**Kick-off: short linear axis for the catalogue**

Machine builders and automation labs ask us for a short, enclosed, motor-driven slide that they can bolt together into pick-and-place and inspection stations. We plan 300 a year. It is a premium product: accuracy and cleanliness sell it, but it must stay a catalogue item.

What it must do:
- Working stroke 100 mm.
- Carry 20 kg, lying flat or travelling vertically, with the payload's centre up to 50 mm above the table.
- Take rated moments of 32 N m in roll and 24 N m in pitch and yaw.
- Reach 500 mm/s with 20 kg in either position, and 850 mm/s lying flat with 5 kg.
- Lost motion at the table of 0.02 mm at most.
- Hold a vertical load when power fails.

What it must fit:
- Customers' cabinets hold 200 V servo drives for 200 W motors.
- At most 420 mm long, 200 mm wide and 85 mm high, motor included, leads excepted. At most 7 kg.
- It bolts to a flat plate larger than itself, so nothing rigid may reach below the mounting face.
- Existing base plates: twelve M5 at 30, 50 and 130 mm each side of the middle, in two rows 40 mm apart, with 8 mm dowels in the same rows at the middle and 100 mm each side.
- Existing tool plates: four M6 at 80 by 50 mm and two 8 mm dowels 48 mm apart across the travel.

Where it works:
- Indoors, beside clean processes. Wear dust must stay inside, and customers will connect a 6 mm suction tube.
- No cable may move with the table.
- Any metal within reach round the motor must be earthed.
- The home switch must be replaceable with the axis bolted down.

Processes and suppliers are open.

---

**What 20 kg asks of the drive and the guide**

With 0.8 kg allowed for the slider, the vertical load is 20.8 × 9.81 = 204 N. The motor must hold that continuously and still accelerate. At 850 mm/s lying flat, 10 m/s² uses 0.85² / (2 × 10) = 36 mm at each end, which fits the 100 mm stroke.

The pitch moment matters more. The payload's centre may be 50 mm above the table. With the table face at 74 mm and the screw's axis at 37 mm, the lever is 87 mm. The vertical weight alone makes 196 × 0.087 = 17 N m of the 24 allowed. The remainder permits about 4 m/s², which reaches 500 mm/s in 31 mm.

**A screw, and which lead**

A toothed belt pulling the table directly is cheap. On a 32 mm pulley, though, 0.64 N m of rated torque gives 40 N against the 204 N needed, so it would want a reducer. A ball screw does the reduction itself.

At 20 mm lead the rated thrust is 2π × 0.9 × 0.64 / 0.020 = 181 N, too little for the vertical load. At 5 mm lead, 850 mm/s needs 10,200 rpm, and the servo stops at 6,000. At 10 mm lead the rated thrust is 362 N up to 500 mm/s, and 850 mm/s needs 5,100 rpm. Beyond 500 mm/s the motor gives its 200 W, so 850 mm/s leaves 200 × 0.9 / 0.85 = 212 N. The 5 kg case needs 5.8 × 10 = 58 N, plus what the rotor takes. The screw is 12 mm in diameter, with a preloaded nut, and its limit is 972 mm/s.

**Where 122 mm of motor goes**

The body with its caps is 360 mm long. A motor in line would add at least its own 122 mm and pass the 420 mm limit. It therefore lies beside the body and drives the screw by an HTD 5M belt over two 20-tooth pulleys at 90 mm centres.

Peak torque pulls 1.9 / 0.0159 = 119 N at the belt's pitch line. With 70 N in each strand at rest, the slack side keeps about 10 N. The motor slides 5 mm inward to fit the belt and 2 mm outward to stretch it, drawn by two M3 jack screws. The motor's pulley has no flanges, so the belt slips on from its end.

The motor, its bracket and its covers keep 0.5 mm or more above the mounting face, so the body seats flat.

**Guide and screw in one height**

A bought size-15 guide, 24 mm high in all, with the nut above it would put the screw's axis at 15 + 24 + 12 = 51 mm. That is 14 mm higher than here, and makes the table 88 mm high.

Instead the rail is a U, 50 mm wide and 17.5 mm high, with a raceway in each wall. The block runs between the walls and carries the nut in a saddle. Its two ball rows are 34 mm apart, so 32 N m of roll puts 941 N on a row, or 59 N on each of 16 balls. The dynamic rating is estimated at 16.8 kN.

The rail is C45 with induction-hardened raceways; the block is case-hardened 16MnCr5. Both are milled, then ground. Balls are chosen for 0.004 mm of preload. Moulded acetal caps and guides turn the balls round at each end, and oil-filled pads wipe the raceways.

**Getting the load out through a 16 mm slot**

The slider is one 6063 extrusion: table, 12 mm neck and a foot arched over the nut. Notches at the table's ends leave 80 mm of neck. Half the roll moment enters each side of the 6 mm crown below it: 16,000 / (80 × 6² / 6) = 33 MPa, low for 6063-T6. Two 4 mm dowels carry the thrust from block to slider.

**Screw bearings**

Two opposed angular-contact bearings at the drive end take thrust both ways. The far bearing floats 0.5 mm, so heat cannot load the screw. Both housings are milled from 6061 and dowelled to the rail's ends, which keeps the bearing seats on the guide's line. The thrust pair stands 0.7 mm proud of its housing, so the retainer clamps even a narrow matched set. Its screws get only 0.5 N m, because more would dish it.

**Keeping dust in**

A polyurethane belt, 20 by 0.8 mm, runs 0.3 mm under the slot's lips and overlaps them by 2 mm on each side. Both ends are clamped to the slider. The belt turns round acetal rollers in the end caps and returns under the rail, so it needs no stored length. Two draw screws on each upper axle set tension and tracking. A fitting for 6 mm tube draws air inward through the remaining gaps.

**Making 300 a year**

The body needs about 90 m of extrusion a year. It is extruded, then milled on its seats, with 0.4 mm of stock on the rail seat and base. The end caps are moulded in ABS with 1.7 mm walls and 0.6° of draft; at 600 a year, milling such thin shells from solid would waste most of the block. Their screws carry a dry locking patch, since liquid threadlocker cracks ABS.

Motor cover, back plate and end plates are laser-cut 1.5 mm steel, folded where needed and painted. That needs no tools of its own. The drive bracket is milled 6061, 12 mm thick, and two dowels set it square to the body.

Motor, screw, bearings, pulleys, timing belt and sensor are bought.

**Leads that never move**

Power, brake, earth, encoder and sensor leads run along the motor's outer side to a tie mount, then out through a grommet outboard of the pulley. They end in three different keyed plugs. Toothed washers under the cover screws bite through the paint to earth each sheet. The home sensor looks through the body's wall at the slider's foot. One screw holds it on a ledge that sets its 0.8 mm gap.

**Assembly and service**

Guide, screw, slider and housings are built as one unit on the bench. Access holes in the table reach the slider's screws. The nut's flange is tightened last, through the far housing, when the nut has centred itself. The unit then slides into the body and is pinned and bolted from below. Bracket, timing belt and motor follow, then the seal, caps and covers.

With the cover and its end plates off, a long key reaches all four motor screws, and the sensor lifts out once its lead is free of the ties. The timing belt goes in before the seal, so a new one means taking off the drive end's cap, the seal and its roller bracket there first.

**Check against the brief**

- Stroke: met, 100 mm with 5 mm of overtravel at each end.
- 20 kg, flat and vertical at 500 mm/s: met on thrust, 362 N against 204 N. For a payload at the full 50 mm, the instruction sheet packed with each axis limits the drive's acceleration and braking to 4 m/s², vertically and lying flat.
- 850 mm/s with 5 kg: met; the screw allows 972 mm/s.
- Moments: to be tested. The rated pitch moment puts an estimated 1,700 MPa on the end balls' contacts, against a static limit of 4,200.
- Lost motion: belt and pulleys give an estimated 0.013 mm. The keys add to it, so this is to be tested.
- Holding: missed. When power fails, the motor's 1.3 N m brake holds against 204 × 0.010 / 2π = 0.32 N m, but only through the belt: a broken belt would let a vertical load fall. Before release the screw must get a brake of its own, which the model doesn't have. Its torque, its fit in the 31 mm of body behind the far housing and its lead's way out have to be worked out. So has what closes it when the belt breaks under power, as the motor's encoder can't see the screw.
- Size: met as drawn, 367 by 178 by 74 mm over screw heads; the screw's brake must still be fitted within the limits.
- Mass: 6.2 kg estimated without the screw's brake, inside 7 kg; to be weighed with it.
- Mounting patterns, 200 V and 200 W drive, 6 mm suction tube, clear underside, still cables and sensor access: met. The loose leads and plugs can hang below the mounting face, so the instruction sheet has them led off above the plate, from their grommet 24 mm up.
- Dust and earthing: to be tested.
- Price: not costed.

Three weak spots remain. The 3 mm bumpers take a run at homing or jog speed, not a crash at full speed; in service the drive's limits end the stroke. They can't if power fails late in a move, so the slider's run until the motor's brake has stopped it must be worked out before release; if it can end beyond the 5 mm of overtravel, the bumpers must be made to take the crash. A stop at peak torque with a tall, heavy payload can put up to 1,074 × 0.087 = 93 N m on the guide for a moment, so for such loads the instruction sheet has the drive stop at 4 m/s² too, which takes 0.5 / 4 = 0.13 s and 31 mm from 500 mm/s. Their moves brake no harder than that lying flat either, or a stop late in a move would run into the bumpers. The stop relay now cuts the torque and closes the brake after 0.1 s, with 0.1 m/s still to go, so its delay must be set longer than the 0.13 s. If power fails in motion, the motor's brake can still put about 93 × 1.3 / 1.9 = 64 N m on the guide. That is above the rated 24, but brings the end balls' contacts to an estimated 1,700 × (64 / 24)^(1/3) = 2,360 MPa, under the static 4,200; the moment test has to include it. And the raceways' preload depends on microns of form: the first rails and blocks are measured, and each guide is gauged before its balls are chosen.

design.py (build123d, millimetres) builds the pieces and their assembly, and ends with product, the parts list, where each made piece names the folder of its shop programs. Its other words: bodies: what moves as one, the first standing still; joins: how the copies of a body hold; joints: a tree, each at 0 in the pose drawn; stops: copies that meet at the end of a range; couples: gears, screws, belts and cables; cables: drawn only; order: each copy with the way it comes from, and how far; show: about six seconds of the product at work; stands: false if it is held, hung or bolted down; mounted: what a wall, door or bench holds; in_place: wound, tied or threaded where it sits; carries: the load of its use; yearly: how many are made in a year; spec: the ratings, loads, sizes and flows of such a product; drives: what moves each axis; tools: tool points with their payload; unit: two parts of one bought reducer or screw. Part 1 of 3:

FILE: design.py
"""Enclosed single-axis slide module, 100 mm stroke, with a folded-back 200 W servo.

Sizes stand in the module's own frame: X along the travel from the middle of the body, Y across
toward the motor, Z from the base face toward the table. 
Outlines are lists of corners: (first coordinate, second coordinate, corner radius)."""

from math import asin, cos, degrees, dist, hypot, pi, radians, sin, sqrt, tan

from build123d import *


# Metric threads and screw heads
PITCH = {2: 0.4, 2.5: 0.45, 3: 0.5, 4: 0.7, 5: 0.8, 6: 1.0}
CLEAR = {2: 2.2, 2.5: 2.9, 3: 3.4, 4: 4.5, 5: 5.5}
CAP_HEAD = {2: (3.8, 1.5), 2.5: (4.5, 2), 3: (5.5, 2.5), 4: (7, 3), 5: (8.5, 4)}  # ISO 4762: head, key
PAN_HEAD = {2.5: (5, 2.1), 3: (5.6, 2.4)}  # ISO 7045: head, height
RUN_OUT = 3  # pitches of core hole under a blind thread
LEAD_IN = 0.4
EDGE_BREAK = 0.3
FIT = 0.02  # a dowel's hole is reamed this much under for a press fit, or over for a slip fit

# Travel and ratings
TRAVEL = 110  # 100 working stroke and 5 of overtravel at each end
SLIDER_X = -15
LEAD = 10
TOP_SPEED = 972  # the ball screw's limit
PAYLOAD, ROLL_MOMENT = 20, 32
RATED_TORQUE, PEAK_TORQUE, EFFICIENCY = 0.64, 1.9, 0.9
RATED_RPM, TOP_RPM = 3000, 6000  # the rated thrust holds to 500 mm/s; beyond that the motor gives its 200 W, and the thrust falls

# Body
BODY_L, BODY_W, BODY_H = 302, 64, 64
BASE_W, LEDGE_Z = 68, (4.5, 10)
WAIST_W, WAIST_H = 62.4, 13
ROOF_FLAT, EAVES_H, EAVES_R = 30, 61, 4
SLOT_W, LIP_Z = 16, BODY_H - 1.7
T_SLOT_Z, T_SLOT_MOUTH, T_SLOT_W, T_SLOT_LIP, T_SLOT_DEPTH = 53, 3.4, 5.8, 1.2, 3.3  # for DIN 562 M3 square nuts
SIDE_LINE_Z = 21.5
SCREW_RIB = (22.8, 53.7)  # inner corner of the rib that takes the cap screws
FLOOR_H, ROOM_W = 15, 53
RAIL_SEAT_W = 50.3
FACE_STOCK = 0.4  # left on the extrusions where they are milled
SIDE_WALL = (BODY_W - ROOM_W) / 2
CHANNEL_W, CHANNEL_Z = 22, 9  # return run of the seal belt
BASE_ROWS = (-20, 20)
BASE_THREADS = [(x, y) for x in (-130, -50, -30, 30, 50, 130) for y in BASE_ROWS]  # M5
BASE_DOWELS = [(x, y) for x in (-100, 0, 100) for y in BASE_ROWS]  # 8 H7
DOWEL_D, BASE_HOLE_DEPTH = 8, 10
CAP_SCREWS = [(side * y, z) for y, z in ((26, 58), (28.3, 19)) for side in (-1, 1)]  # lower pair
END_THREAD = 6
SUCTION_AT = (-141, 35)
WINDOW_L, WINDOW_Z, WINDOW_R, WINDOW_DEPTH = 13, (17, 53.7), 2.2, 7.2  # timing belt window

# Slider: table, neck and foot in one extrusion
TABLE_L, TABLE_W, TABLE_Z, TABLE_T = 100, 60, 74, 9
TABLE_RELIEF_W, TABLE_RELIEF = 40, 0.3
TABLE_THREADS = [(x, y) for x in (-40, 40) for y in (-25, 25)]  # M6
TABLE_DOWELS = [(0, -24), (0, 24)]  # 8 H7
FOOT_SCREWS = [(x, y) for x in (-15, 15) for y in (-20, 20)]
ACCESS_D = 8
NOTCH_W, NOTCH_L, NOTCH_R = 23, 10, 5
NECK_W = 12
FOOT_W, FOOT_T, FOOT_LIP = 51, 4, 1.5
FOOT_PINS, PIN_IN_BLOCK = [(0, -20), (0, 20)], 5  # carry the thrust from block to slider
CLAMP_L, CLAMP_T, CLAMP_BORE, CLAMP_SEAT = 9.6, 5, 6, 2
CLAMP_BOSS_D, CLAMP_BOSS_H = 5, 0.65  # passes through the belt and seats on the slider, so that the belt is squeezed by a fifth
CLAMP_X = (TABLE_L - CLAMP_L) / 2

# Ball guide
RAIL_L, RAIL_W, RAIL_TOP, RAIL_FLOOR, RAIL_GAP, RAIL_ROOT_R = 216, 50, 32.5, 20, 35, 1
RAIL_SCREWS = [(x, y) for x in (-75, -15, 15, 75) for y in (-21.5, 21.5)]
RAIL_THREAD, RAIL_SCREW_SEAT, COUNTERBORE_D = 5.6, 9.5, 8
RAIL_END_SCREWS = [(y, z) for y in (-21.5, 21.5) for z in (19, 28.8)]
RAIL_END_THREAD = 10
RAIL_PINS, RAIL_PIN_D, RAIL_PIN_L, PIN_IN_RAIL = [(-88, 21), (88, 21)], 5, 16, 4  # set the travel parallel to the base's dowel holes
HOUSING_PINS, HOUSING_PIN_D, HOUSING_PIN_L = [(y, (FLOOR_H + RAIL_FLOOR) / 2) for y in (-15, 15)], 3, 8  # put both bearing seats on the guide's line
BALL_D, BALL_COUNT, BALL_Y, BALL_Z = 4, 38, 17, 25
# Gothic arch raceways with 16 loaded balls a row: C = 16.8 kN by ISO 14728, over 30,000 km under any one rated moment.
RACE_R, PRELOAD = 0.52 * BALL_D, 0.004
RACE_D = BALL_D - PRELOAD  # the circle that touches all four flanks
RACE_SHIFT = (RACE_R - RACE_D / 2) / sqrt(2)  # of each arc's centre from the ball's, across and in height
RACE_ROOT, RACE_ROOT_W = {"rail": 3, "block": 2.3}, 1.5  # from the ball's centre; the scoops' noses run in the rail's root
RUN_IN_L, RUN_IN = 2, 0.05  # the block's raceways are eased at each end, so that a ball takes its load gradually
RETURN_Y, RETURN_D, RETURN_MOUTH = 10.5, 4.3, 0.2
TURN_Y, TURN_R = (BALL_Y + RETURN_Y) / 2, (BALL_Y - RETURN_Y) / 2
BLOCK_L, BLOCK_W, BLOCK_BOTTOM, BLOCK_TOP = 72, 33, 20.7, 41
WING_W, WING_Z = 48, 33.5
SEAT_W = WING_W + 0.1  # the slider's foot straddles the wings
RETURN_CAP_T, RETURN_CAP_W, RETURN_CAP_H, RETURN_SADDLE_D, SCOOP_D = 6.6, 34.4, 8.6, 24.8, 3.6
GUIDE_R, GUIDE_H, SCOOP_TIP = 2.3, 6, 2.8
NOSE_W, NOSE_REACH = RACE_ROOT_W - 0.4, RACE_ROOT["rail"] - 0.2
RETURN_SCREWS = [(y, 23.2) for y in (-5.8, 5.8)]
RETURN_THREAD, PEG_D, PEG_L = 5.2, 3.6, 1  # a hollow peg round each screw locates the cap
OILER_T, OILER_PLATE_T, OILER_NIP = 4, 1, 0.03  # an oiler presses this far into the flanks that it wipes

# Ball screw and its bearings
SCREW_D, SCREW_Z = 12, 37
NUT_D, NUT_L, NUT_FLANGE_T, NUT_EAR_D, NUT_THREAD = 24, 34, 6, 7.5, 7.2
SADDLE_D, ARCH_Z = NUT_D + 0.2, SCREW_Z + NUT_D / 2 + 0.7
NUT_SCREWS = [(-16.5, SCREW_Z), (16.5, SCREW_Z)]
NUT_KEY_HOLE = 5  # the flange screws are tightened last, through the far housing, when the nut has centred itself on the screw
NUT_OILER_D, NUT_OILER_L = 22, 10
THRUST_BEARING = (8, 12.5, 22, 7)  # 708A: bore, inner ring, outside, width
FAR_BEARING = (6, 10.2, 19, 6)  # 626
ROLLER_BEARING = (5, 6.9, 11, 5)  # 685
SHOULDER_X = RAIL_L / 2 + 3
HOUSING_PASSAGE = 16
BEARING_NIP = 0.7  # the thrust pair stands proud of its housing, so that the retainer clamps even the narrowest matched set of ISO 492
BEARING_FLOAT, JOURNAL_K5 = 0.5, 0.005
RETAINER_X = SHOULDER_X + 2 * THRUST_BEARING[3]
DRIVE_HOUSING_T, FAR_HOUSING_T = RETAINER_X - BEARING_NIP - RAIL_L / 2, 12
DRIVE_SEAT_X = SHOULDER_X - RAIL_L / 2
FAR_SEAT_X = DRIVE_SEAT_X - BEARING_FLOAT
RETAINER_SCREWS = [(y, SCREW_Z + z) for y in (-11.5, 11.5) for z in (-10, 10)]
RETAINER_SIZE, RETAINER_BORE, RETAINER_THREAD, COUNTERSINK_D = (34, 31), 17, 7, 6.8
RETAINER_T = 4
LOCKNUT_D, LOCKNUT_FLATS, LOCKNUT_L = 17, 14, 6.5
SPACER_BORE, SPACER_D, SPACER_L, RING_EDGE = 8.1, 12, 4.5, 0.2
FLINGER_D, FLINGER_GAP = RETAINER_BORE - 0.8, 1  # the spacer's collar keeps belt dust from the bearings' seals
BUMPERS = [(y, BLOCK_TOP + 2.5) for y in (-17, 17)]
BUMPER_D, BUMPER_STEM, BUMPER_SQUEEZE = 8, 4, 0.4  # they take a run at homing or jog speed; in service the drive's limits end the stroke
BUMPER_H = (RAIL_L - TABLE_L - TRAVEL) / 2

# Belt drive: HTD 5M, 20 teeth on both pulleys, belt 280-5M-9
TEETH, TOOTH_PITCH, BELT_LENGTH, BELT_W, BELT_BACK = 20, 5, 280, 9, 1.5
PULLEY_D = round(TEETH * TOOTH_PITCH / pi - 1.14, 1)
TOOTH_W, TOOTH_H, TOOTH_ROOT_R = 3.05, 2.06, 0.43
GROOVE_R, GROOVE_DEPTH, GROOVE_FLARE, GROOVE_TIP_R = 1.55, 2.16, 6, 0.48  # 0.07 of play on each pulley is 0.013 at the table
PULLEY_L, PULLEY_FACE = 13, 10
FLANGE_D, FLANGE_T, FLANGE_FLARE = 35, 1, 0.4  # on the screw's pulley only: the belt slides onto the motor's from its end
PULLEY_X = RETAINER_X + SPACER_L
BELT_X, LOCKNUT_X = PULLEY_X + PULLEY_L / 2, PULLEY_X + PULLEY_L
SCREW_TIP = LOCKNUT_X + LOCKNUT_L + 1
HUB_D, HUB_L, SET_SCREW_L = 26, 8, 5
SCREW_KEY = (2, 10, 1.2, 1.0)  # DIN 6885: width, length, depth in shaft, depth in hub
MOTOR_KEY = (5, 18, 3, 2.3)
CENTRES = (BELT_LENGTH - TEETH * TOOTH_PITCH) / 2

# Servo in a 60 mm frame: pilot 50 x 3, bolt circle 70, shaft 14 x 30
MOTOR_W, MOTOR_PILOT, MOTOR_CIRCLE, MOTOR_SHAFT, MOTOR_SHAFT_L, MOTOR_FLANGE_T = 60, 50, 70, 14, 30, 6
STATOR_L, BRAKE_L, ENCODER_L, OUTLET_H = 64, 36, 22, 8
BASE_CLEARANCE = 0.5  # the motor and its cover stand clear of the face that the body is bolted to
MOTOR_X, MOTOR_Z = 113, BODY_H / 2 + BASE_CLEARANCE
MOTOR_PLATE_T, NUT_PLATE_T = 3, 5
MOTOR_Y = sqrt(CENTRES**2 - (SCREW_Z - MOTOR_Z) ** 2)
MOTOR_BOLTS = [(a * MOTOR_CIRCLE / sqrt(8), b * MOTOR_CIRCLE / sqrt(8)) for a in (-1, 1) for b in (-1, 1)]
MOTOR_KEY_X, KEY_TOP = 20, MOTOR_SHAFT / 2 - MOTOR_KEY[2] + MOTOR_KEY[0]
TAKE_UP = (-5, 2)  # the motor's travel from where the belt is taut; 3.3 inward lifts the belt's teeth clear of the pulley's
JACK_RISES, JACK_L, JACK_BORE, JACK_SINK = (-11, 11), 25, 6, 4  # two M3 screws hold the nut plate, and draw it outward to tension the belt
PULLEY_PASSAGE = 38

# Motor cover
SHEET_T, COVER_R, TAB_R = 1.5, 5, 2.5  # radii are outside
COVER_X, COVER_L = -33, 217.5
COVER_START, COVER_END = COVER_X + SHEET_T, COVER_X + COVER_L - SHEET_T
COVER_TOP, COVER_FRONT, COVER_BACK = 141, BODY_H + BASE_CLEARANCE, BASE_CLEARANCE
COVER_LOW, BACK_LOW = BODY_W / 2 + 0.3, BASE_W / 2
RELIEF_X, RELIEF_Y = 98, 46.5
RELIEF_LIP, LOW_LIP, BACK_LIP, BEND_RELIEF = 18, 10, 11, 0.8  # a slit beside each short bend
TAB_W, CLINCH_HOLE = 13, 4.2
END_SCREW_Y, TAB_MARGIN = (65, 125), 5
FAR_END_SCREWS = [(y, COVER_FRONT - 5.7) for y in END_SCREW_Y] + [(y, COVER_BACK + 8.5) for y in (79, 99)]  # the rear pair leaves the way to the motor screws free
DRIVE_END_SCREWS = [(y, COVER_FRONT - 8.5) for y in END_SCREW_Y] + [(y, COVER_BACK + 8.5) for y in (65, 131)]
STAY_SCREW, STAY_W, STAY_L = (19, MOTOR_Z), 30, 38
BACK_FLOOR, BACK_TOP = COVER_FRONT - RELIEF_LIP - 0.5, COVER_TOP - SHEET_T - 0.3
END_RIM, END_RIM_Z, END_LOW = 1, 27, BODY_W / 2 + TAB_R + BEND_RELIEF
END_FOOT_L, END_FOOT_Z, END_FOOT_R = 12, 24, 3
END_FOOT_SLOT, END_FOOT_SLOT_IN = (4, 8, 1.6), 4.5
GROMMET_AT, GROMMET_HOLE = (122, 24), 15  # outboard of the pulley, nearly in line with the tie mount
LEAD_SLIT = 6  # lets the leads out with their plugs on; the back plate's tab closes it

# Drive bracket
BRACKET_X, BRACKET_T = MOTOR_X + MOTOR_PLATE_T, 12
BRACKET_MID = BRACKET_X + BRACKET_T / 2
BRACKET_TOP = COVER_TOP - SHEET_T
BRACKET_Z = (COVER_BACK + SHEET_T, COVER_FRONT - SHEET_T - 0.5)
SOLE_Z, SOLE_STEP = (12, 50), 4
BRACKET_FOOT_X, BRACKET_FOOT_T = 98.5, 7
RECESS_Y, RECESS_DEPTH = (54.5, 122.5), NUT_PLATE_T + 0.4
BRACKET_SCREWS = [(112, 26), (103, 26), (112, 41)]
BRACKET_PINS = [(BRACKET_MID, 26), (BRACKET_MID, 45)]
PIN_D, PIN_L, PIN_IN_BODY = 4, 10, 4
PIN_SEAT, PIN_SLIP = PIN_D - FIT, PIN_D + FIT
PLATE_SCREWS = [(y, MOTOR_Z + z) for y in (50.5, 127) for z in (-18, 18)]
JACK_SCREWS = [(BRACKET_X + NUT_PLATE_T / 2, MOTOR_Z + rise) for rise in JACK_RISES]
JACK_SLOT_DEPTH = (NUT_PLATE_T + CLEAR[3]) / 2
TOP_SCREWS = [(BRACKET_MID, COVER_BACK + z) for z in (48, 12)]
BACK_SCREWS = [(x, sum(LEDGE_Z) / 2) for x in (134, 145)]
COVER_THREAD = 5.5
HARNESS_Y, HARNESS_NOTCH, BUNDLE = 131, 14, (5.8, 10.2)
TIE_SCREW, TIE_FOOT_T = (BRACKET_X + BRACKET_T, 117.5, MOTOR_Z), 2
SENSOR_AT, SENSOR_W, SENSOR_L, SENSOR_GAP = (102, 42), 6, 20, 0.8  # meets the slider's foot 3 before the bumpers; its seat on the bracket sets the gap
SENSOR_Y, SENSOR_HOLE, SENSOR_THREAD = FOOT_W / 2 + SENSOR_GAP, 8.2, 7
SENSOR_SEAT = (SENSOR_AT[0], (BODY_W + BRACKET_FOOT_T) / 2, SENSOR_AT[1] - SENSOR_W / 2)
CLIP_X, EARTH_AT, LUG_T, LUG_L = 96, (56, MOTOR_Y + MOTOR_W / 2, MOTOR_Z + 13), 0.8, 14
EARTH_HOLE, EARTH_THREAD = (MOTOR_W / 2, EARTH_AT[2] - MOTOR_Z, EARTH_AT[0] - MOTOR_X), 6  # in the motor's own frame

# Seal belt and its rollers
SEAL_W, SEAL_T, SEAL_TOP, SEAL_BOTTOM = 20, 0.8, LIP_Z - 0.3, 12
SEAL_END_X, SEAL_HOLE = TABLE_L / 2 - NOTCH_L + 0.2, CLAMP_BOSS_D + 0.1
ROLLER_D, ROLLER_CROWN, ROLLER_L, ROLLER_BORE, ROLLER_OUT = 15, 0.2, 21, 9.5, 8.5
ROLLER_Z = (SEAL_BOTTOM + SEAL_T + ROLLER_D / 2, SEAL_TOP - SEAL_T - ROLLER_D / 2)
ROLLERS = [(end * (BODY_L / 2 + ROLLER_OUT), 0, z) for end in (1, -1) for z in ROLLER_Z]
ROLLER_SEAT, AXLE_D = ROLLER_BEARING[2] - 0.08, ROLLER_BEARING[0] + JOURNAL_K5
AXLE_L, AXLE_COLLAR, AXLE_THREAD = 23, 6.5, 5.5
COLLAR_L = ROLLER_L - 2 * ROLLER_BEARING[3]
ROLLER_SHIM = (5.1, 7, (AXLE_L - ROLLER_L) / 2)  # clamps the inner ring, so that the roller cannot walk off its bearings
# Two draw screws carry each upper axle, and set tension and tracking: 3 inward to fit the belt, 4 outward to stretch it.
# The belt is drawn at its cut length; two more turns of all four screws stretch it 0.3%, to about 20 N
DRAW_Y, DRAW_L, TAKE_UP_AXLE_L, AXLE_END_D = 15, 20, 36, 4.8
YOKE_H, YOKE_Z, YOKE_W = 23, (4, ROLLER_Z[1] - AXLE_END_D / 2), 58.6  # the upper axle slides on the cheeks' top edges
WEB_Z, CHEEK_L, EAR_W, EAR_Z = (18, 48.5), 13.5, 37, (50, 58)
EAR_NECK = AXLE_L / 2 + SHEET_T - TAB_R - BEND_RELIEF
YOKE_FOOT = [(24, YOKE_Z[0], 1), (24, 23, 1), (YOKE_W / 2, 23, 1), (YOKE_W / 2, 48.5, 1), (22, 48.5, 1), (22, YOKE_Z[1], 1)]  # between the cap's bosses
YOKE_SCREWS = [(y, 9) for y in (-20, 20)]

# End caps
CAP_L, CAP_SIDE_L, CAP_LEDGE_L, CAP_PANEL_W = 29, 25, 21, 44
CAP_WALL, CAP_DRAFT, CAP_GROOVE, CAP_STEP_Z = 1.7, 0.6, 2.2, 14.5

# Leads: colour, outlet behind the motor's face, place in the bundle, and the loop outside the cover
WIRE_D = 1.7
WIRES = [
    ("#a8261e", STATOR_L, (2, 2), [((198, 100, 24), "-Y"), ((198, 80, 36), "-Y"), ((197, 56, 30), (0, -2, -1)), ((198, 2, -10), (-1, -4, -1))]),
    ("#dcd8cc", STATOR_L, (0, 2), [((197, 74, 21), "-Y"), ((205, 18, 27), "-Y"), ((191, -1, 24), (-3, -1, -2)), ((184, -16, -12), (-1, -2, -2))]),
    ("black", STATOR_L, (2, 0), None),
    ("#7a2a30", STATOR_L + BRAKE_L, (-2, 2), [((195, 74, 22), "-Y"), ((202, 20, 28), "-Y"), ((190, 4, 26), (-3, -1, -2)), ((183, -18, -10), (-1, -2, -2))]),
    ("#dcd8cc", STATOR_L + BRAKE_L, (-2, 0), [((195, 74, 19), "-Y"), ((201, 22, 25), "-Y"), ((190, 5, 22), (-3, -1, -2)), ((182, -18, -13), (-1, -2, -2))]),
]
EARTH_PLACE, ENCODER_PLACE, SENSOR_PLACE = (0, 0), (0, -3.1), (0, 4.1)
EARTH_ROUTE = [((EARTH_AT[0] + LUG_L, EARTH_AT[1] + 2, EARTH_AT[2]), "+X")]
SENSOR_ROUTE = [((SENSOR_AT[0], SENSOR_Y + SENSOR_L, SENSOR_AT[1]), "+Y"), ((95, 53, SENSOR_AT[1]), "-X"), ((-8, 53, 36), "-X"),
                ((-20, 66, 36), "+Y"), ((-20, HARNESS_Y - 12, 36), "+Y"), ((-8, HARNESS_Y, 36), "+X")]  # round the motor's rear
POWER_PLUG_AT, ENCODER_PLUG_AT, SENSOR_PLUG_AT = [(x, -BASE_W / 2, z) for x, z in ((150, -22), (160, -39), (170, -56))]

MODULE = Location((0, 0, BASE_W / 2), (90, 0, 0))
ABOVE = (Align.CENTER, Align.CENTER, Align.MIN)
BELOW = (Align.CENTER, Align.CENTER, Align.MAX)
WAYS = {"+X": (1, 0, 0), "-X": (-1, 0, 0), "+Y": (0, 1, 0), "-Y": (0, -1, 0), "+Z": (0, 0, 1), "-Z": (0, 0, -1)}


# ---- Sketches and features that several pieces share


def outline(corners):
    """A sketch through the corners, each rounded by its own radius."""
    with BuildSketch() as sketch:
        with BuildLine():
            Polyline([corner[:2] for corner in corners], close=True)
        make_face()
        for radius in {corner[2] for corner in corners} - {0}:
            spots = [corner[:2] for corner in corners if corner[2] == radius]
            fillet([v for v in sketch.vertices() if any(dist((v.X, v.Y), spot) < 1e-6 for spot in spots)], radius)
    return sketch.sketch


def both_sides(half):
    return half + [(-y, z, radius) for y, z, radius in reversed(half)]


def span(first, second, radius=0):
    """A rectangle between two pairs of limits."""
    (a0, a1), (b0, b1) = first, second
    return outline([(a0, b0, radius), (a1, b0, radius), (a1, b1, radius), (a0, b1, radius)])


def across(x):
    """The plane square to the travel at x; its sketches read (Y, Z)."""
    return Plane.YZ.offset(x)


def beside(y):
    """The plane at y; its sketches read (X, Z) and extrude toward -Y."""
    return Plane.XZ.offset(-y)


def facing(way, *points):
    """Places whose z axis points the given way."""
    return [Plane(point, x_dir=(0, 1, 0) if "X" in way else (1, 0, 0), z_dir=WAYS[way]).location for point in points]


def holes(places, diameter, depth):
    with Locations(*places):
        Cylinder(diameter / 2, depth, align=BELOW, mode=Mode.SUBTRACT)


def blind_threads(places, size, depth):
    holes(places, size, depth)
    holes(places, size - PITCH[size], depth + RUN_OUT * PITCH[size])


def mouths(places, diameter, width=LEAD_IN):
    with Locations(*places):
        Cone(diameter / 2, diameter / 2 + width, width, align=BELOW, mode=Mode.SUBTRACT)


def dowel_holes(places, diameter, depth):
    """Blind, reamed and chamfered; the drill goes a little deeper than the reamer."""
    holes(places, diameter, depth)
    holes(places, round(diameter) - 0.2, depth + 0.6)
    mouths(places, diameter, EDGE_BREAK)


def bent(path, radius):
    """The section of a sheet with square bends; the metal lies to the left of the path."""
    points = [Vector(point) for point in path]
    ways = [(b - a).normalized() for a, b in zip(points, points[1:])]
    near, far = [], []
    for point, before, after in zip(points, ways[:1] + ways, ways + ways[-1:]):
        turn = round(before.cross(after).Z)
        other = point + Vector(0, 0, SHEET_T).cross(before + after if turn else before)
        radii = {1: (radius, radius - SHEET_T), -1: (radius - SHEET_T, radius), 0: (0, 0)}[turn]
        near.append((point.X, point.Y, radii[0]))
        far.append((other.X, other.Y, radii[1]))
    return outline(near + far[::-1])


def turned(profile):
    """Revolves (radius, z) corners about z."""
    revolve(Plane.XZ * outline([(r, z, 0) for r, z in profile]), Axis.Z)


# ---- Body, slider and seal


def ledge_corners():
    """The side ledge of body and end cap."""
    waist, (low, high) = WAIST_W / 2, LEDGE_Z
    return [(waist, low, 0.4), (BASE_W / 2, low, 0.8), (BASE_W / 2, high, 0.8), (waist, high, 0.4)]


def body_section(stock=0):
    side, room, seat, floor = BODY_W / 2, ROOM_W / 2, RAIL_SEAT_W / 2 - stock, FLOOR_H + stock
    lip, back = side - T_SLOT_LIP, side - T_SLOT_DEPTH
    ledge = [(WAIST_W / 2, -stock, stock)] + ledge_corners() + [(WAIST_W / 2, WAIST_H, 0.4), (side, WAIST_H + 1, 0.4)]
    line = [(side, SIDE_LINE_Z - 0.6, 0), (side - 0.4, SIDE_LINE_Z, 0), (side, SIDE_LINE_Z + 0.6, 0)]
    jaw = [(side, T_SLOT_MOUTH / 2), (lip, T_SLOT_MOUTH / 2), (lip, T_SLOT_W / 2), (back, T_SLOT_W / 2)]
    t_slot = [(y, T_SLOT_Z - z, 0.4) for y, z in jaw] + [(y, T_SLOT_Z + z, 0.4) for y, z in reversed(jaw)]
    roof = [(side, EAVES_H, EAVES_R), (ROOF_FLAT / 2, BODY_H, 0), (SLOT_W / 2, BODY_H, 0), (SLOT_W / 2, LIP_Z, 0)]
    rebate = [(CHANNEL_W / 2, LIP_Z, 0.4), (CHANNEL_W / 2, LIP_Z - 1.8, 0.5)]
    screw_rib = [(SCREW_RIB[0], EAVES_H - 2, 1), (*SCREW_RIB, 1.5), (room, SCREW_RIB[1], 1)]
    rail_seat = [(room, FLOOR_H + 8, 0.5), (seat, FLOOR_H + 6.5 - stock, stock), (seat, floor, stock)]
    channel = [(CHANNEL_W / 2, floor, stock), (CHANNEL_W / 2, CHANNEL_Z, 0.5)]
    return outline(both_sides(ledge + line + t_slot + roof + rebate + screw_rib + rail_seat + channel))


def belt_window():
    return span((BELT_X - WINDOW_L / 2, BELT_X + WINDOW_L / 2), WINDOW_Z, WINDOW_R)


def make_body():
    def base(points):
        return facing("-Z", *[(x, y, 0) for x, y in points])

    def flank(points):
        return facing("+Y", *[(x, BODY_W / 2, z) for x, z in points])

    with BuildPart() as part:
        extrude(across(0) * body_section(), BODY_L / 2, both=True)
        blind_threads(base(BASE_THREADS), 5, BASE_HOLE_DEPTH)
        holes(base(BASE_DOWELS), DOWEL_D, BASE_HOLE_DEPTH)
        holes(base(BASE_DOWELS), DOWEL_D - 0.2, BASE_HOLE_DEPTH + 0.6)
        mouths(base(BASE_DOWELS), DOWEL_D)
        holes(base(RAIL_SCREWS), CLEAR[4], FLOOR_H)
        holes(base(RAIL_SCREWS), COUNTERBORE_D, RAIL_SCREW_SEAT)
        holes(base(RAIL_PINS), RAIL_PIN_D - FIT, FLOOR_H)
        mouths(base(RAIL_PINS), RAIL_PIN_D - FIT, EDGE_BREAK)
        extrude(beside(BODY_W / 2) * belt_window(), WINDOW_DEPTH, mode=Mode.SUBTRACT)
        holes(flank([SUCTION_AT]), 5, SIDE_WALL)
        holes(flank([SENSOR_AT]), SENSOR_HOLE, SIDE_WALL)
        holes(flank(BRACKET_SCREWS), 4, SIDE_WALL)
        holes(flank(BRACKET_PINS), PIN_SLIP, SIDE_WALL)
        mouths(flank(BRACKET_PINS), PIN_SLIP)
        blind_threads(facing("+Y", *[(x, BACK_LOW, z) for x, z in BACK_SCREWS]), 3, COVER_THREAD)
        for way, x in (("+X", BODY_L / 2), ("-X", -BODY_L / 2)):
            blind_threads(facing(way, *[(x, y, z) for y, z in CAP_SCREWS + YOKE_SCREWS]), 3, END_THREAD)
    return part.part


def slider_section():
    under, top, foot = TABLE_Z - TABLE_T, BLOCK_TOP + FOOT_T, FOOT_W / 2
    sole, lip, relief = BLOCK_TOP - FACE_STOCK, WING_W / 2 - FACE_STOCK, TABLE_RELIEF_W / 2
    shoulder = ARCH_Z + 6
    arch = [(7, ARCH_Z, 3), (12.5, ARCH_Z - 5.2, 3), (12.5, sole, 0.4)]  # over the ball nut
    ear = [(lip, sole, 0.4), (lip, BLOCK_TOP - FOOT_LIP, 0.4), (foot, BLOCK_TOP - FOOT_LIP, 0.4), (foot, top, 0.5), (16, top, 0.4)]
    neck = [(16, shoulder - 3.5, 2), (12.5, shoulder, 2), (NECK_W / 2, shoulder, 1), (NECK_W / 2, under + 1, 0.5)]
    table = [(relief, under + 1, 0.4), (relief + 1, under, 0.4), (TABLE_W / 2, under, 0.8), (TABLE_W / 2, TABLE_Z - EDGE_BREAK, 0)]
    face = [(TABLE_W / 2 - EDGE_BREAK, TABLE_Z, 0), (relief + 0.5, TABLE_Z, 0), (relief - 0.5, TABLE_Z - TABLE_RELIEF, 0)]
    return outline(both_sides(arch + ear + neck + table + face))


def table_notch(end):
    return span((end * (TABLE_L / 2 - NOTCH_L), end * (TABLE_L / 2 + NOTCH_L)), (-NOTCH_W / 2, NOTCH_W / 2), NOTCH_R)


def make_slider():
    def table(points):
        return facing("+Z", *[(x, y, TABLE_Z) for x, y in points])

    with BuildPart() as part:
        extrude(across(0) * slider_section(), TABLE_L / 2, both=True)
        with Locations((0, 0, BLOCK_TOP)):
            Box(TABLE_L, SEAT_W, FOOT_LIP, align=BELOW, mode=Mode.SUBTRACT)
        for end in (-1, 1):
            extrude(Plane.XY.offset(SEAL_TOP - SEAL_T) * table_notch(end), TABLE_Z, dir=(0, 0, 1), mode=Mode.SUBTRACT)
        holes(table(TABLE_THREADS), 6, TABLE_T)
        mouths(table(TABLE_THREADS), 6)
        holes(table(TABLE_DOWELS), DOWEL_D, TABLE_T)
        mouths(table(TABLE_DOWELS), DOWEL_D)
        holes(table(FOOT_SCREWS), ACCESS_D, TABLE_T)
        mouths(table(FOOT_SCREWS), ACCESS_D)
        holes(table(FOOT_SCREWS), CLEAR[4], TABLE_Z)
        pins = facing("-Z", *[(x, y, BLOCK_TOP) for x, y in FOOT_PINS])
        holes(pins, PIN_SEAT, FOOT_T)
        mouths(pins, PIN_SEAT)
        holes(table([(-CLAMP_X, 0), (CLAMP_X, 0)]), 3, TABLE_Z)
    return part.part


def make_belt_clamp():
    with BuildPart() as part:
        Cylinder(CLAMP_BOSS_D / 2, CLAMP_BOSS_H, align=ABOVE)
        with Locations((0, 0, CLAMP_T)):
            Box(CLAMP_L, NECK_W, CLAMP_T - CLAMP_BOSS_H, align=BELOW)
            CounterBoreHole(CLEAR[3] / 2, CLAMP_BORE / 2, CLAMP_T - CLAMP_SEAT)
    return part.part


def make_seal_belt():
    reach = BODY_L / 2 + ROLLER_OUT + ROLLER_D / 2
    with BuildPart() as part:
        with BuildSketch(Plane.XZ):
            add(span((-reach - SEAL_T, reach + SEAL_T), (SEAL_BOTTOM, SEAL_TOP), ROLLER_D / 2 + SEAL_T))
            add(span((-reach, reach), (SEAL_BOTTOM + SEAL_T, SEAL_TOP - SEAL_T), ROLLER_D / 2), mode=Mode.SUBTRACT)
            add(span((SLIDER_X - SEAL_END_X, SLIDER_X + SEAL_END_X), (SCREW_Z, BODY_H)), mode=Mode.SUBTRACT)
        extrude(amount=SEAL_W / 2, both=True)
        with BuildSketch(Plane.XY.offset(SEAL_TOP)):
            with Locations(*[(SLIDER_X + end * CLAMP_X, 0) for end in (-1, 1)]):
                Circle(SEAL_HOLE / 2)
        extrude(amount=-SEAL_T, mode=Mode.SUBTRACT)
    return part.part


def draw_ears():
    """The top of the roller bracket's web, with a hole for each draw screw."""
    with BuildSketch() as sketch:
        add(outline(both_sides([(EAR_NECK, WEB_Z[1], 0), (EAR_NECK, EAR_Z[0], 0.5), (EAR_W / 2, EAR_Z[0], 1.5), (EAR_W / 2, EAR_Z[1], 1.5)])))
        with Locations((-DRAW_Y, ROLLER_Z[1]), (DRAW_Y, ROLLER_Z[1])):
            Circle(CLEAR[2.5] / 2, mode=Mode.SUBTRACT)
    return sketch.sketch


def make_roller_bracket():
    cheek, foot = AXLE_L / 2, YOKE_W / 2
    web = YOKE_H - SHEET_T
    with BuildPart() as part:
        extrude(bent([(0, foot), (0, cheek), (web, cheek), (web, -cheek), (0, -cheek), (0, -foot)], TAB_R), BODY_H, dir=(0, 0, 1))
        extrude(across(0) * outline(both_sides(YOKE_FOOT)), YOKE_H, both=True, mode=Mode.INTERSECT)
        for limits in ((0, WEB_Z[0]), (WEB_Z[1], BODY_H)):
            extrude(across(CHEEK_L) * span((-foot, foot), limits), YOKE_H, dir=(1, 0, 0), mode=Mode.SUBTRACT)
        extrude(across(web) * draw_ears(), SHEET_T, dir=(1, 0, 0))
        holes(facing("+Y", (ROLLER_OUT, foot, ROLLER_Z[0])), CLEAR[2.5], YOKE_W)
        holes(facing("+X", *[(SHEET_T, y, z) for y, z in YOKE_SCREWS]), CLEAR[3], SHEET_T)
    return part.part


def make_roller():
    end, rim = ROLLER_L / 2, ROLLER_D / 2 - ROLLER_CROWN
    with BuildPart() as part:
        with BuildSketch(Plane.XZ):
            with BuildLine():
                ThreePointArc((rim, -end), (ROLLER_D / 2, 0), (rim, end))
                Polyline((rim, end), (ROLLER_BORE / 2, end), (ROLLER_BORE / 2, -end), (rim, -end))
            make_face()
        revolve(axis=Axis.Z)
        ends = facing("+Z", (0, 0, end)) + facing("-Z", (0, 0, -end))
        holes(ends, ROLLER_SEAT, ROLLER_BEARING[3])
        mouths(ends, ROLLER_SEAT, EDGE_BREAK)
    return part.part


def make_roller_axle():
    with BuildPart() as part:
        Cylinder(AXLE_D / 2, AXLE_L)
        chamfer(part.edges().filter_by(GeomType.CIRCLE), EDGE_BREAK)
        Cylinder(AXLE_COLLAR / 2, COLLAR_L)
        blind_threads(facing("+Z", (0, 0, AXLE_L / 2)) + facing("-Z", (0, 0, -AXLE_L / 2)), 2.5, AXLE_THREAD)
    return part.part


def make_take_up_axle():
    with BuildPart() as part:
        Cylinder(AXLE_END_D / 2, TAKE_UP_AXLE_L)
        chamfer(part.edges().filter_by(GeomType.CIRCLE), EDGE_BREAK)
        Cylinder(AXLE_D / 2, AXLE_L - 2 * EDGE_BREAK)
        with Locations(*facing("+Z", (0, 0, AXLE_L / 2)), *facing("-Z", (0, 0, -AXLE_L / 2))):
            Cone(AXLE_D / 2, AXLE_END_D / 2, EDGE_BREAK, align=BELOW)
        Cylinder(AXLE_COLLAR / 2, COLLAR_L)
        holes(facing("+X", *[(AXLE_END_D / 2, 0, z) for z in (-DRAW_Y, DRAW_Y)]), 2.5, AXLE_END_D)
    return part.part


def cap_plan(inset):
    """The end cap seen from the table: a raised middle panel between two screw ledges."""
    side, top, panel = CAP_SIDE_L - inset, CAP_L - inset, CAP_PANEL_W / 2 - inset
    half = [(BASE_W, -1, 0), (BASE_W, side, 0), (panel + 0.5, side, 0.5), (panel - 0.1, top + 1, 0)]
    return outline([(x, y, radius) for y, x, radius in both_sides(half)])


def end_cap_skin():
    side = BODY_W / 2
    with BuildPart() as part:
        shell = outline(both_sides([(side, CAP_STEP_Z, 0), (side, EAVES_H, EAVES_R), (ROOF_FLAT / 2, BODY_H, 0)]))
        extrude(across(0) * shell, CAP_L, taper=CAP_DRAFT)
        fillet(part.edges().group_by(Axis.X)[-1], 2.5)
        extrude(cap_plan(0), BODY_H, dir=(0, 0, 1), mode=Mode.INTERSECT)
        sole = outline(both_sides([(WAIST_W / 2, 0, 0.6)] + ledge_corners() + [(WAIST_W / 2, CAP_STEP_Z + 1, 0)]))
        extrude(across(0) * sole, CAP_LEDGE_L, taper=CAP_DRAFT)
        for hand in (-1, 1):
            groove = span(sorted((hand * (side - CAP_GROOVE), hand * BASE_W)), (T_SLOT_Z - T_SLOT_MOUTH / 2, T_SLOT_Z + T_SLOT_MOUTH / 2))
            extrude(across(0) * groove, CAP_L, taper=-CAP_DRAFT, mode=Mode.SUBTRACT)
    return part.part


def end_cap_room():
    wall, step = BODY_W / 2 - CAP_WALL, CAP_LEDGE_L - CAP_WALL
    (y, z), boss, groove = CAP_SCREWS[-1], 3.2, T_SLOT_Z - T_SLOT_MOUTH / 2 - CAP_WALL
    waist = WAIST_W / 2 - CAP_WALL
    ledge = [(waist, CAP_WALL, 0.8), (waist, LEDGE_Z[0], 0.8), (BASE_W / 2 - CAP_WALL, sum(LEDGE_Z) / 2, 0.8), (waist, LEDGE_Z[1], 0.8), (waist, z - boss, 0.8)]
    lower_boss = [(y - boss, z - boss, 2.5), (y - boss, z + boss, 2.5), (wall, z + boss, 0.8)]
    upper_boss = [(wall, groove, 0.8), (wall - CAP_GROOVE, groove, 0.8), (wall - CAP_GROOVE, SCREW_RIB[1], 0.8), (*SCREW_RIB, 2.5), (SCREW_RIB[0], EAVES_H, 0.8)]
    with BuildPart() as part:
        room = outline(both_sides(ledge + lower_boss + upper_boss + [(ROOF_FLAT / 2, SEAL_TOP + 0.5, 0)]))
        extrude(across(0) * room, CAP_L - CAP_WALL, taper=CAP_DRAFT)
        extrude(cap_plan(CAP_WALL), BODY_H, dir=(0, 0, 1), mode=Mode.INTERSECT)
        extrude(Plane.XZ * outline([(step, 0, 0), (CAP_L, 0, 0), (CAP_L, CAP_STEP_Z + 2.4, 0), (step, CAP_STEP_Z + 2, 0)]), BASE_W, both=True, mode=Mode.SUBTRACT)
    return part.part


def make_end_cap():
    with BuildPart() as part:
        add(end_cap_skin())
        add(end_cap_room(), mode=Mode.SUBTRACT)
        with Locations(*facing("+X", *[(0, y, z) for y, z in CAP_SCREWS])):
            Cone(CLEAR[3] / 2 + 0.25, CLEAR[3] / 2, CAP_SIDE_L, align=ABOVE, mode=Mode.SUBTRACT)
    return part.part


# ---- Ball guide


def raceways(outward):
    """Both gothic arch grooves of the rail (1) or the block (-1): each ball bears at 45 degrees on two arcs of each."""
    with BuildSketch() as groove:
        with Locations((-RACE_SHIFT, -RACE_SHIFT)):
            Circle(RACE_R)
        with Locations((-RACE_SHIFT, RACE_SHIFT)):
            Circle(RACE_R, mode=Mode.INTERSECT)
        Rectangle(RACE_ROOT["rail" if outward > 0 else "block"], RACE_ROOT_W, align=(Align.MIN, Align.CENTER))
    return [Location((side * BALL_Y, BALL_Z), 0 if side == outward else 180) * groove.sketch for side in (-1, 1)]


def make_rail():
    with BuildPart() as part:
        with BuildSketch(Plane.YZ) as section:
            add(span((-RAIL_W / 2, RAIL_W / 2), (FLOOR_H, RAIL_TOP)))
            chamfer(section.vertices(), LEAD_IN)
            add(span((-RAIL_GAP / 2, RAIL_GAP / 2), (RAIL_FLOOR, BODY_H), RAIL_ROOT_R), mode=Mode.SUBTRACT)
            add(raceways(1), mode=Mode.SUBTRACT)
        extrude(amount=RAIL_L / 2, both=True)
        blind_threads(facing("-Z", *[(x, y, FLOOR_H) for x, y in RAIL_SCREWS]), 4, RAIL_THREAD)
        dowel_holes(facing("-Z", *[(x, y, FLOOR_H) for x, y in RAIL_PINS]), RAIL_PIN_D + FIT, PIN_IN_RAIL + 0.5)
        for way, x in (("+X", RAIL_L / 2), ("-X", -RAIL_L / 2)):
            blind_threads(facing(way, *[(x, y, z) for y, z in RAIL_END_SCREWS]), 4, RAIL_END_THREAD)
            dowel_holes(facing(way, *[(x, y, z) for y, z in HOUSING_PINS]), HOUSING_PIN_D - FIT, PIN_IN_RAIL + 0.5)
    return part.part


def make_block():
    end = BLOCK_L / 2
    with BuildPart() as part:
        with BuildSketch(Plane.YZ) as section:
            add(outline(both_sides([(BLOCK_W / 2, BLOCK_BOTTOM, 0), (BLOCK_W / 2, WING_Z, RAIL_ROOT_R), (WING_W / 2, WING_Z, 0), (WING_W / 2, BLOCK_TOP, 0)])))
            chamfer(section.vertices().group_by(Axis.Y)[-1], LEAD_IN)
            with Locations((0, SCREW_Z + NUT_D / 2)):
                SlotCenterToCenter(NUT_D, SADDLE_D, rotation=90, mode=Mode.SUBTRACT)
            add(raceways(-1), mode=Mode.SUBTRACT)
            with Locations((-RETURN_Y, BALL_Z), (RETURN_Y, BALL_Z)):
                Circle(RETURN_D / 2, mode=Mode.SUBTRACT)
        extrude(amount=end, both=True)
        holes([(x, y, BLOCK_TOP) for x, y in FOOT_SCREWS], 4, BLOCK_TOP - WING_Z)
        pins = [(x, y, BLOCK_TOP) for x, y in FOOT_PINS]
        holes(pins, PIN_SLIP, PIN_IN_BLOCK + 0.3)
        holes(pins, PIN_D - 0.2, BLOCK_TOP - WING_Z)
        mouths(pins, PIN_SLIP)
        blind_threads(facing("-X", *[(-end, y, z) for y, z in NUT_SCREWS]), 4, NUT_THREAD)
        for way, x in (("+X", end), ("-X", -end)):
            cap_screws = facing(way, *[(x, y, z) for y, z in RETURN_SCREWS])
            blind_threads(cap_screws, 2, RETURN_THREAD)
            holes(cap_screws, PEG_D + FIT, PEG_L + 0.2)
            mouths(facing(way, *[(x, y, BALL_Z) for y in (-RETURN_Y, RETURN_Y)]), RETURN_D, RETURN_MOUTH)
            with Locations(*facing(way, *[(x, y, BALL_Z) for y in (-BALL_Y, BALL_Y)])):
                Cone(RACE_D / 2 - RUN_IN, RACE_D / 2 + RUN_IN, 2 * RUN_IN_L, align=BELOW, mode=Mode.SUBTRACT)
    return part.part


def block_end_outline(width=RETURN_CAP_W, tongue=0):
    """What return cap, oiler and plate share; the tongues reach into the rail's grooves."""
    with BuildSketch() as sketch:
        with Locations((0, BALL_Z)):
            RectangleRounded(width, RETURN_CAP_H, 1)
        with Locations((0, SCREW_Z)):
            Circle(RETURN_SADDLE_D / 2, mode=Mode.SUBTRACT)
        if tongue:
            with Locations((-BALL_Y, BALL_Z), (BALL_Y, BALL_Z)):
                Circle(tongue / 2)
    return sketch.sketch


def block_end_layer(thickness, width, tongue=0):
    with BuildPart() as part:
        extrude(across(0) * block_end_outline(width, tongue), thickness)
        holes(facing("-X", *[(0, y, z) for y, z in RETURN_SCREWS]), CLEAR[2], thickness)
    return part.part


def make_oiler():
    return block_end_layer(OILER_T, RETURN_CAP_W, RACE_D + 2 * OILER_NIP)


def make_oiler_plate():
    return block_end_layer(OILER_PLATE_T, BLOCK_W)


def scoop_noses():
    """Each starts beyond the balls' path, in the root of the rail's groove, and lifts them out along a tangent."""
    for side in (-1, 1):
        nose = span(sorted((side * BALL_Y, side * (BALL_Y + NOSE_REACH))), (BALL_Z - NOSE_W / 2, BALL_Z + NOSE_W / 2))
        extrude(across(0) * nose, RETURN_CAP_T, taper=0.6)


def return_cap_skin():
    with BuildPart() as part:
        extrude(across(0) * block_end_outline(), RETURN_CAP_T, taper=1)
        with Locations(*facing("+X", *[(0, y, BALL_Z) for y in (-BALL_Y, BALL_Y)])):
            Cone(SCOOP_D / 2, SCOOP_D / 2 - 0.1, RETURN_CAP_T, align=ABOVE)
        scoop_noses()
    return part.part


def make_return_cap():
    with BuildPart() as part:
        add(return_cap_skin())
        holes(facing("-X", *[(0, y, BALL_Z) for y in (-BALL_Y, BALL_Y)]), SCOOP_D + 0.1, SCOOP_TIP)  # no feather edges beside the noses
        scoop_noses()
        with Locations((0, -TURN_Y, BALL_Z), (0, TURN_Y, BALL_Z)):
            Cylinder(TURN_R, RETURN_D - 0.02, mode=Mode.SUBTRACT)
            Torus(TURN_R, RETURN_D / 2, rotation=(0, 0, 180), mode=Mode.SUBTRACT)
            Cylinder(GUIDE_R + 0.05, GUIDE_H + 0.1, mode=Mode.SUBTRACT)
        pegs = facing("-X", *[(-PEG_L, y, z) for y, z in RETURN_SCREWS])
        with Locations(*pegs):
            Cylinder(PEG_D / 2, PEG_L, align=BELOW)
        chamfer(part.edges().group_by(Axis.X)[0], RETURN_MOUTH)
        holes(pegs, CLEAR[2], PEG_L + RETURN_CAP_T)
    return part.part


def make_return_guide():
    with BuildPart() as part:
        with BuildSketch(Plane.YZ):
            add(span((-GUIDE_R, 0), (-GUIDE_H / 2, GUIDE_H / 2)))
            with Locations((-TURN_R, 0)):
                Circle(RETURN_D / 2, mode=Mode.SUBTRACT)
        revolve(axis=Axis.Z, revolution_arc=180)
    return part.part


def ball_places():
    """Both circuits, sorted along the travel: loaded row, turn, return passage, turn."""
    lap = BLOCK_L + pi * TURN_R
    half = []
    for k in range(BALL_COUNT // 2):
        run = (k + 0.5) * 2 * lap / BALL_COUNT
        angle = max(run - BLOCK_L, 0) / TURN_R
        half.append((min(run, BLOCK_L) - BLOCK_L / 2 + TURN_R * sin(angle), TURN_R * cos(angle)))
    return sorted((way * x, side * (TURN_Y + way * y), BALL_Z) for x, y in half for way in (-1, 1) for side in (-1, 1))


# ---- Ball screw, its bearings and housings


def housing_outline():
    return outline(both_sides([(RAIL_W / 2, FLOOR_H + 0.2, 1), (RAIL_W / 2, SCREW_Z + 10, 2), (RAIL_W / 2 - 5, SCREW_Z + 15, 2)]))

def housing(thickness, bore, seat_x):
    with BuildPart() as part:
        extrude(across(0) * housing_outline(), thickness)
        centre = facing("+X", (thickness, 0, SCREW_Z))
        holes(centre, HOUSING_PASSAGE, thickness)
        holes(centre, bore, thickness - seat_x)
        mouths(centre, bore)
        holes(facing("+X", *[(thickness, y, z) for y, z in RAIL_END_SCREWS]), CLEAR[4], thickness)
        holes(facing("+X", *[(thickness, y, z) for y, z in BUMPERS]), BUMPER_STEM, thickness)
        pins = facing("-X", *[(0, y, z) for y, z in HOUSING_PINS])
        holes(pins, HOUSING_PIN_D + FIT / 2, thickness)
        mouths(pins, HOUSING_PIN_D + FIT / 2, EDGE_BREAK)
    return part.part


def make_drive_housing():
    with BuildPart() as part:
        add(housing(DRIVE_HOUSING_T, THRUST_BEARING[2], DRIVE_SEAT_X))
        blind_threads(facing("+X", *[(DRIVE_HOUSING_T, y, z) for y, z in RETAINER_SCREWS]), 3, RETAINER_THREAD)
    return part.part


def make_far_housing():
    with BuildPart() as part:
        add(housing(FAR_HOUSING_T, FAR_BEARING[2], FAR_SEAT_X))
        holes(facing("-X", *[(0, y, z) for y, z in NUT_SCREWS]), NUT_KEY_HOLE, FAR_HOUSING_T)
    return part.part


def retainer_outline():
    with BuildSketch() as sketch:
        with Locations((0, SCREW_Z)):
            RectangleRounded(*RETAINER_SIZE, 4)
            Circle(RETAINER_BORE / 2, mode=Mode.SUBTRACT)
    return sketch.sketch


def make_retainer():
    with BuildPart() as part:
        extrude(retainer_outline(), RETAINER_T)
        with Locations(*[(y, z, RETAINER_T) for y, z in RETAINER_SCREWS]):
            CounterSinkHole(CLEAR[3] / 2, COUNTERSINK_D / 2, counter_sink_angle=90)
    return part.part


def make_ring(bore, outside, width):
    with BuildPart() as part:
        Cylinder(outside / 2, width, align=ABOVE)
        Hole(bore / 2)
        chamfer(part.edges().filter_by(GeomType.CIRCLE), RING_EDGE)
    return part.part


def make_spacer():
    with BuildPart() as part:
        add(make_ring(SPACER_BORE, SPACER_D, SPACER_L))
        with Locations((0, 0, FLINGER_GAP)):
            add(make_ring(SPACER_BORE, FLINGER_D, SPACER_L - FLINGER_GAP))
    return part.part


def make_bearing(bore, ring, outside, width):  # balls, cage and seals are part of the outer ring
    return make_ring(bore, ring, width), make_ring(ring + 0.1, outside, width)


def keyseat(x, shaft, key):
    width, length, depth, _ = key
    extrude(Plane.XY.offset(shaft / 2 - depth) * span((x - length / 2, x + length / 2), (-width / 2, width / 2), width / 2 - 0.01), width, mode=Mode.SUBTRACT)


def make_key(width, length, *_):
    with BuildPart() as part:
        with BuildSketch():
            SlotOverall(length, width)
        extrude(amount=width)
    return part.part


def make_ball_screw():
    drive, far = THRUST_BEARING[0] / 2, (FAR_BEARING[0] + JOURNAL_K5) / 2
    clip, tail = -SHOULDER_X - FAR_BEARING[3], -RAIL_L / 2 - FAR_HOUSING_T
    turns, groove_r, groove_d = 21, 6.15, 2.5
    start = -turns * LEAD / 2
    with BuildPart() as groove:
        with BuildLine():
            path = Helix(LEAD, LEAD, groove_r)
        with BuildSketch(Plane.XZ):
            with Locations((groove_r, 0)):
                Circle(groove_d / 2)
        sweep(path=path, is_frenet=True)
    with BuildPart() as part:
        steps = [(tail, 0), (tail, far - LEAD_IN), (tail + LEAD_IN, far), (clip - 0.75, far), (clip - 0.75, 2.5), (clip, 2.5), (clip, far),  # DIN 6799 groove
                 (-SHOULDER_X, far), (-SHOULDER_X, 4.5), (-RAIL_L / 2, 4.5), (-RAIL_L / 2, SCREW_D / 2), (SHOULDER_X, SCREW_D / 2),
                 (SHOULDER_X, drive), (SCREW_TIP - 0.6, drive), (SCREW_TIP, drive - 0.6), (SCREW_TIP, 0)]
        revolve(outline([(x, r, 0) for x, r in steps]), Axis.X)
        for k in range(turns):
            add(across(start + k * LEAD).location * Rot(0, 0, 45) * groove.part, mode=Mode.SUBTRACT, clean=False)
        keyseat(BELT_X, THRUST_BEARING[0], SCREW_KEY)
    return part.part


def make_ball_nut():
    with BuildPart() as part:
        with BuildSketch():
            Circle(NUT_D / 2)
            SlotCenterToCenter(2 * NUT_SCREWS[1][0], NUT_EAR_D)
        extrude(amount=-NUT_FLANGE_T)
        Cylinder(NUT_D / 2, NUT_L, align=ABOVE)
        chamfer(part.edges().group_by(Axis.Z)[-1], 0.8)
        Hole(SCREW_D / 2 + 0.05)
        holes([(y, 0, 0) for y, _ in NUT_SCREWS], CLEAR[4], NUT_FLANGE_T)
    return part.part


def make_nut_oiler():  # oil-filled porous resin in a can on the nut's tail, closed onto the screw by a garter spring
    return make_ring(SCREW_D - 2 * OILER_NIP, NUT_OILER_D, NUT_OILER_L)


def make_bumper():
    with BuildPart() as part:
        Cone(BUMPER_D / 2, BUMPER_D / 2 - 0.5, BUMPER_H, align=ABOVE)
        Cylinder((BUMPER_STEM + BUMPER_SQUEEZE) / 2, 6, align=BELOW)
    return part.part


# ---- Belt drive and motor mount


def pulley_teeth():
    """The HTD 5M form: round roots, flared flanks and rounded tips."""
    rim, flare = PULLEY_D / 2, radians(GROOVE_FLARE)
    centre = rim - GROOVE_DEPTH + GROOVE_R
    x, y = centre - GROOVE_R * sin(flare), GROOVE_R * cos(flare)
    mouth = y + GROOVE_DEPTH * tan(flare)
    with BuildSketch() as groove:
        with BuildLine():
            ThreePointArc((x, y), (centre - GROOVE_R, 0), (x, -y))
            Polyline((x, -y), (x + GROOVE_DEPTH, -mouth), (x + GROOVE_DEPTH, mouth), (x, y))
        make_face()
    with BuildSketch() as sketch:
        Circle(rim)
        with PolarLocations(0, TEETH):
            add(groove.sketch, mode=Mode.SUBTRACT)
        fillet([v for v in sketch.vertices() if abs(hypot(v.X, v.Y) - rim) < 1e-4], GROOVE_TIP_R)
    return sketch.sketch


def keyed_bore(bore, key, start):
    Hole(bore / 2)
    mouths(facing("-Z", (0, 0, start)) + facing("+Z", (0, 0, PULLEY_L)), bore)
    extrude(span((0, bore / 2 + key[3]), (-key[0] / 2, key[0] / 2)), PULLEY_L, both=True, mode=Mode.SUBTRACT)


def make_screw_pulley():
    knee, face = PULLEY_D / 2 + 0.2, PULLEY_FACE / 2
    inner = [(HUB_D / 2, face), (knee, face), (FLANGE_D / 2, face + FLANGE_FLARE)]
    flange = inner + [(r, z + FLANGE_T) for r, z in reversed(inner)]
    with BuildPart() as part:
        extrude(Plane.XY.offset(PULLEY_L / 2) * pulley_teeth(), face, both=True)
        Cylinder(HUB_D / 2, PULLEY_L, align=ABOVE)
        for side in (-1, 1):
            turned([(r, PULLEY_L / 2 + side * z) for r, z in flange])
        keyed_bore(THRUST_BEARING[0], SCREW_KEY, 0)
    return part.part


def make_motor_pulley():
    with BuildPart() as part:
        extrude(pulley_teeth(), PULLEY_L)
        Cylinder(HUB_D / 2, HUB_L, align=BELOW)
        holes(facing("+X", (HUB_D / 2, 0, -HUB_L / 2)), 4, HUB_D / 2)
        keyed_bore(MOTOR_SHAFT, MOTOR_KEY, -HUB_L)
    return part.part


def make_timing_belt():
    """The screw's pulley is at the origin, the motor's on +x."""
    land, straight = PULLEY_D / 2, round(CENTRES / TOOTH_PITCH)
    flank, foot, back = TOOTH_W / 2, TOOTH_W / 2 + TOOTH_ROOT_R, BELT_BACK / 2
    with BuildSketch() as tooth:
        with BuildLine():
            ThreePointArc((flank - TOOTH_H, flank), (-TOOTH_H, 0), (flank - TOOTH_H, -flank))
            Polyline((0, foot), (back, foot), (back, -foot), (0, -foot))
            for side in (-1, 1):
                Line((flank - TOOTH_H, side * flank), (-TOOTH_ROOT_R, side * flank))
                TangentArc((-TOOTH_ROOT_R, side * flank), (0, side * foot), tangent=(1, 0))
        make_face()
    with BuildPart() as part:
        with BuildSketch():
            with Locations((CENTRES / 2, 0)):
                SlotCenterToCenter(CENTRES, PULLEY_D + 2 * BELT_BACK)
                SlotCenterToCenter(CENTRES, PULLEY_D, mode=Mode.SUBTRACT)
            for x, side in ((0, 1), (CENTRES, -1)):
                with Locations((CENTRES / 2, side * land)):
                    with GridLocations(TOOTH_PITCH, 0, straight - 1, 1):
                        add(tooth.sketch, rotation=90 * side)
                with Locations((x, 0)):
                    with PolarLocations(land, TEETH // 2 + 1, 90 * side, 180, endpoint=True):
                        add(tooth.sketch)
        extrude(amount=BELT_W / 2, both=True)
    return part.part


def harness_notch():
    with BuildSketch() as sketch:
        with Locations((HARNESS_Y + HARNESS_NOTCH / 2, MOTOR_Z)):
            SlotCenterToCenter(HARNESS_NOTCH, HARNESS_NOTCH)
    return sketch.sketch


def take_up_slot(diameter, y=0, z=0):
    """A hole at (y, z) from the motor's axis, drawn out so that the belt can be fitted and tensioned."""
    with BuildSketch() as sketch:
        with Locations((MOTOR_Y + y + sum(TAKE_UP) / 2, MOTOR_Z + z)):
            SlotCenterToCenter(TAKE_UP[1] - TAKE_UP[0], diameter)
    return sketch.sketch


def bracket_outline():
    return outline([(BODY_W / 2, BRACKET_Z[0], 0), (BRACKET_TOP, BRACKET_Z[0], 0), (BRACKET_TOP, BRACKET_Z[1], COVER_R), (BODY_W / 2, BRACKET_Z[1], 0)])


def make_drive_bracket():
    sole = BODY_W / 2

    def under(points):
        return facing("-Y", *[(x, sole, z) for x, z in points])

    with BuildPart() as part:
        with BuildSketch(across(BRACKET_X)):
            add(bracket_outline())
            add(harness_notch(), mode=Mode.SUBTRACT)
            add(take_up_slot(PULLEY_PASSAGE), mode=Mode.SUBTRACT)
        extrude(amount=BRACKET_T)
        extrude(across(BRACKET_FOOT_X) * span((sole, sole + BRACKET_FOOT_T), SOLE_Z), BRACKET_X - BRACKET_FOOT_X)
        extrude(across(BRACKET_X) * span(RECESS_Y, BRACKET_Z), RECESS_DEPTH, mode=Mode.SUBTRACT)  # room for the nut plate
        for limits in ((BRACKET_Z[0], SOLE_Z[0]), (SOLE_Z[1], BRACKET_Z[1])):  # room for the covers' lips
            extrude(across(BRACKET_X) * span((sole, sole + SOLE_STEP), limits), BRACKET_T, mode=Mode.SUBTRACT)
        holes(under(BRACKET_SCREWS), CLEAR[4], BRACKET_FOOT_T)
        ledge = span((BRACKET_FOOT_X, SENSOR_AT[0] + SENSOR_W / 2), (SENSOR_SEAT[2], SOLE_Z[1]))
        extrude(beside(sole + BRACKET_FOOT_T) * ledge, BRACKET_FOOT_T, mode=Mode.SUBTRACT)
        blind_threads([SENSOR_SEAT], 2.5, SENSOR_THREAD)
        holes(under(BRACKET_PINS), PIN_SEAT, BRACKET_FOOT_T)
        holes(under(BRACKET_PINS), PIN_D - 0.2, BRACKET_FOOT_T + 0.6)
        mouths(under(BRACKET_PINS), PIN_SEAT)
        holes(facing("-X", *[(BRACKET_X, y, z) for y, z in PLATE_SCREWS]), 4, BRACKET_T)
        holes(facing("+X", TIE_SCREW), 3, BRACKET_T)
        blind_threads(facing("+Y", *[(x, BRACKET_TOP, z) for x, z in TOP_SCREWS]), 3, COVER_THREAD)
        for _, z in JACK_SCREWS:  # the motor plate closes these slots
            extrude(across(BRACKET_X) * span((RECESS_Y[1], BRACKET_TOP), (z - CLEAR[3] / 2, z + CLEAR[3] / 2)), JACK_SLOT_DEPTH, mode=Mode.SUBTRACT)
        holes(facing("+Y", *[(x, BRACKET_TOP, z) for x, z in JACK_SCREWS]), JACK_BORE, JACK_SINK)
    return part.part
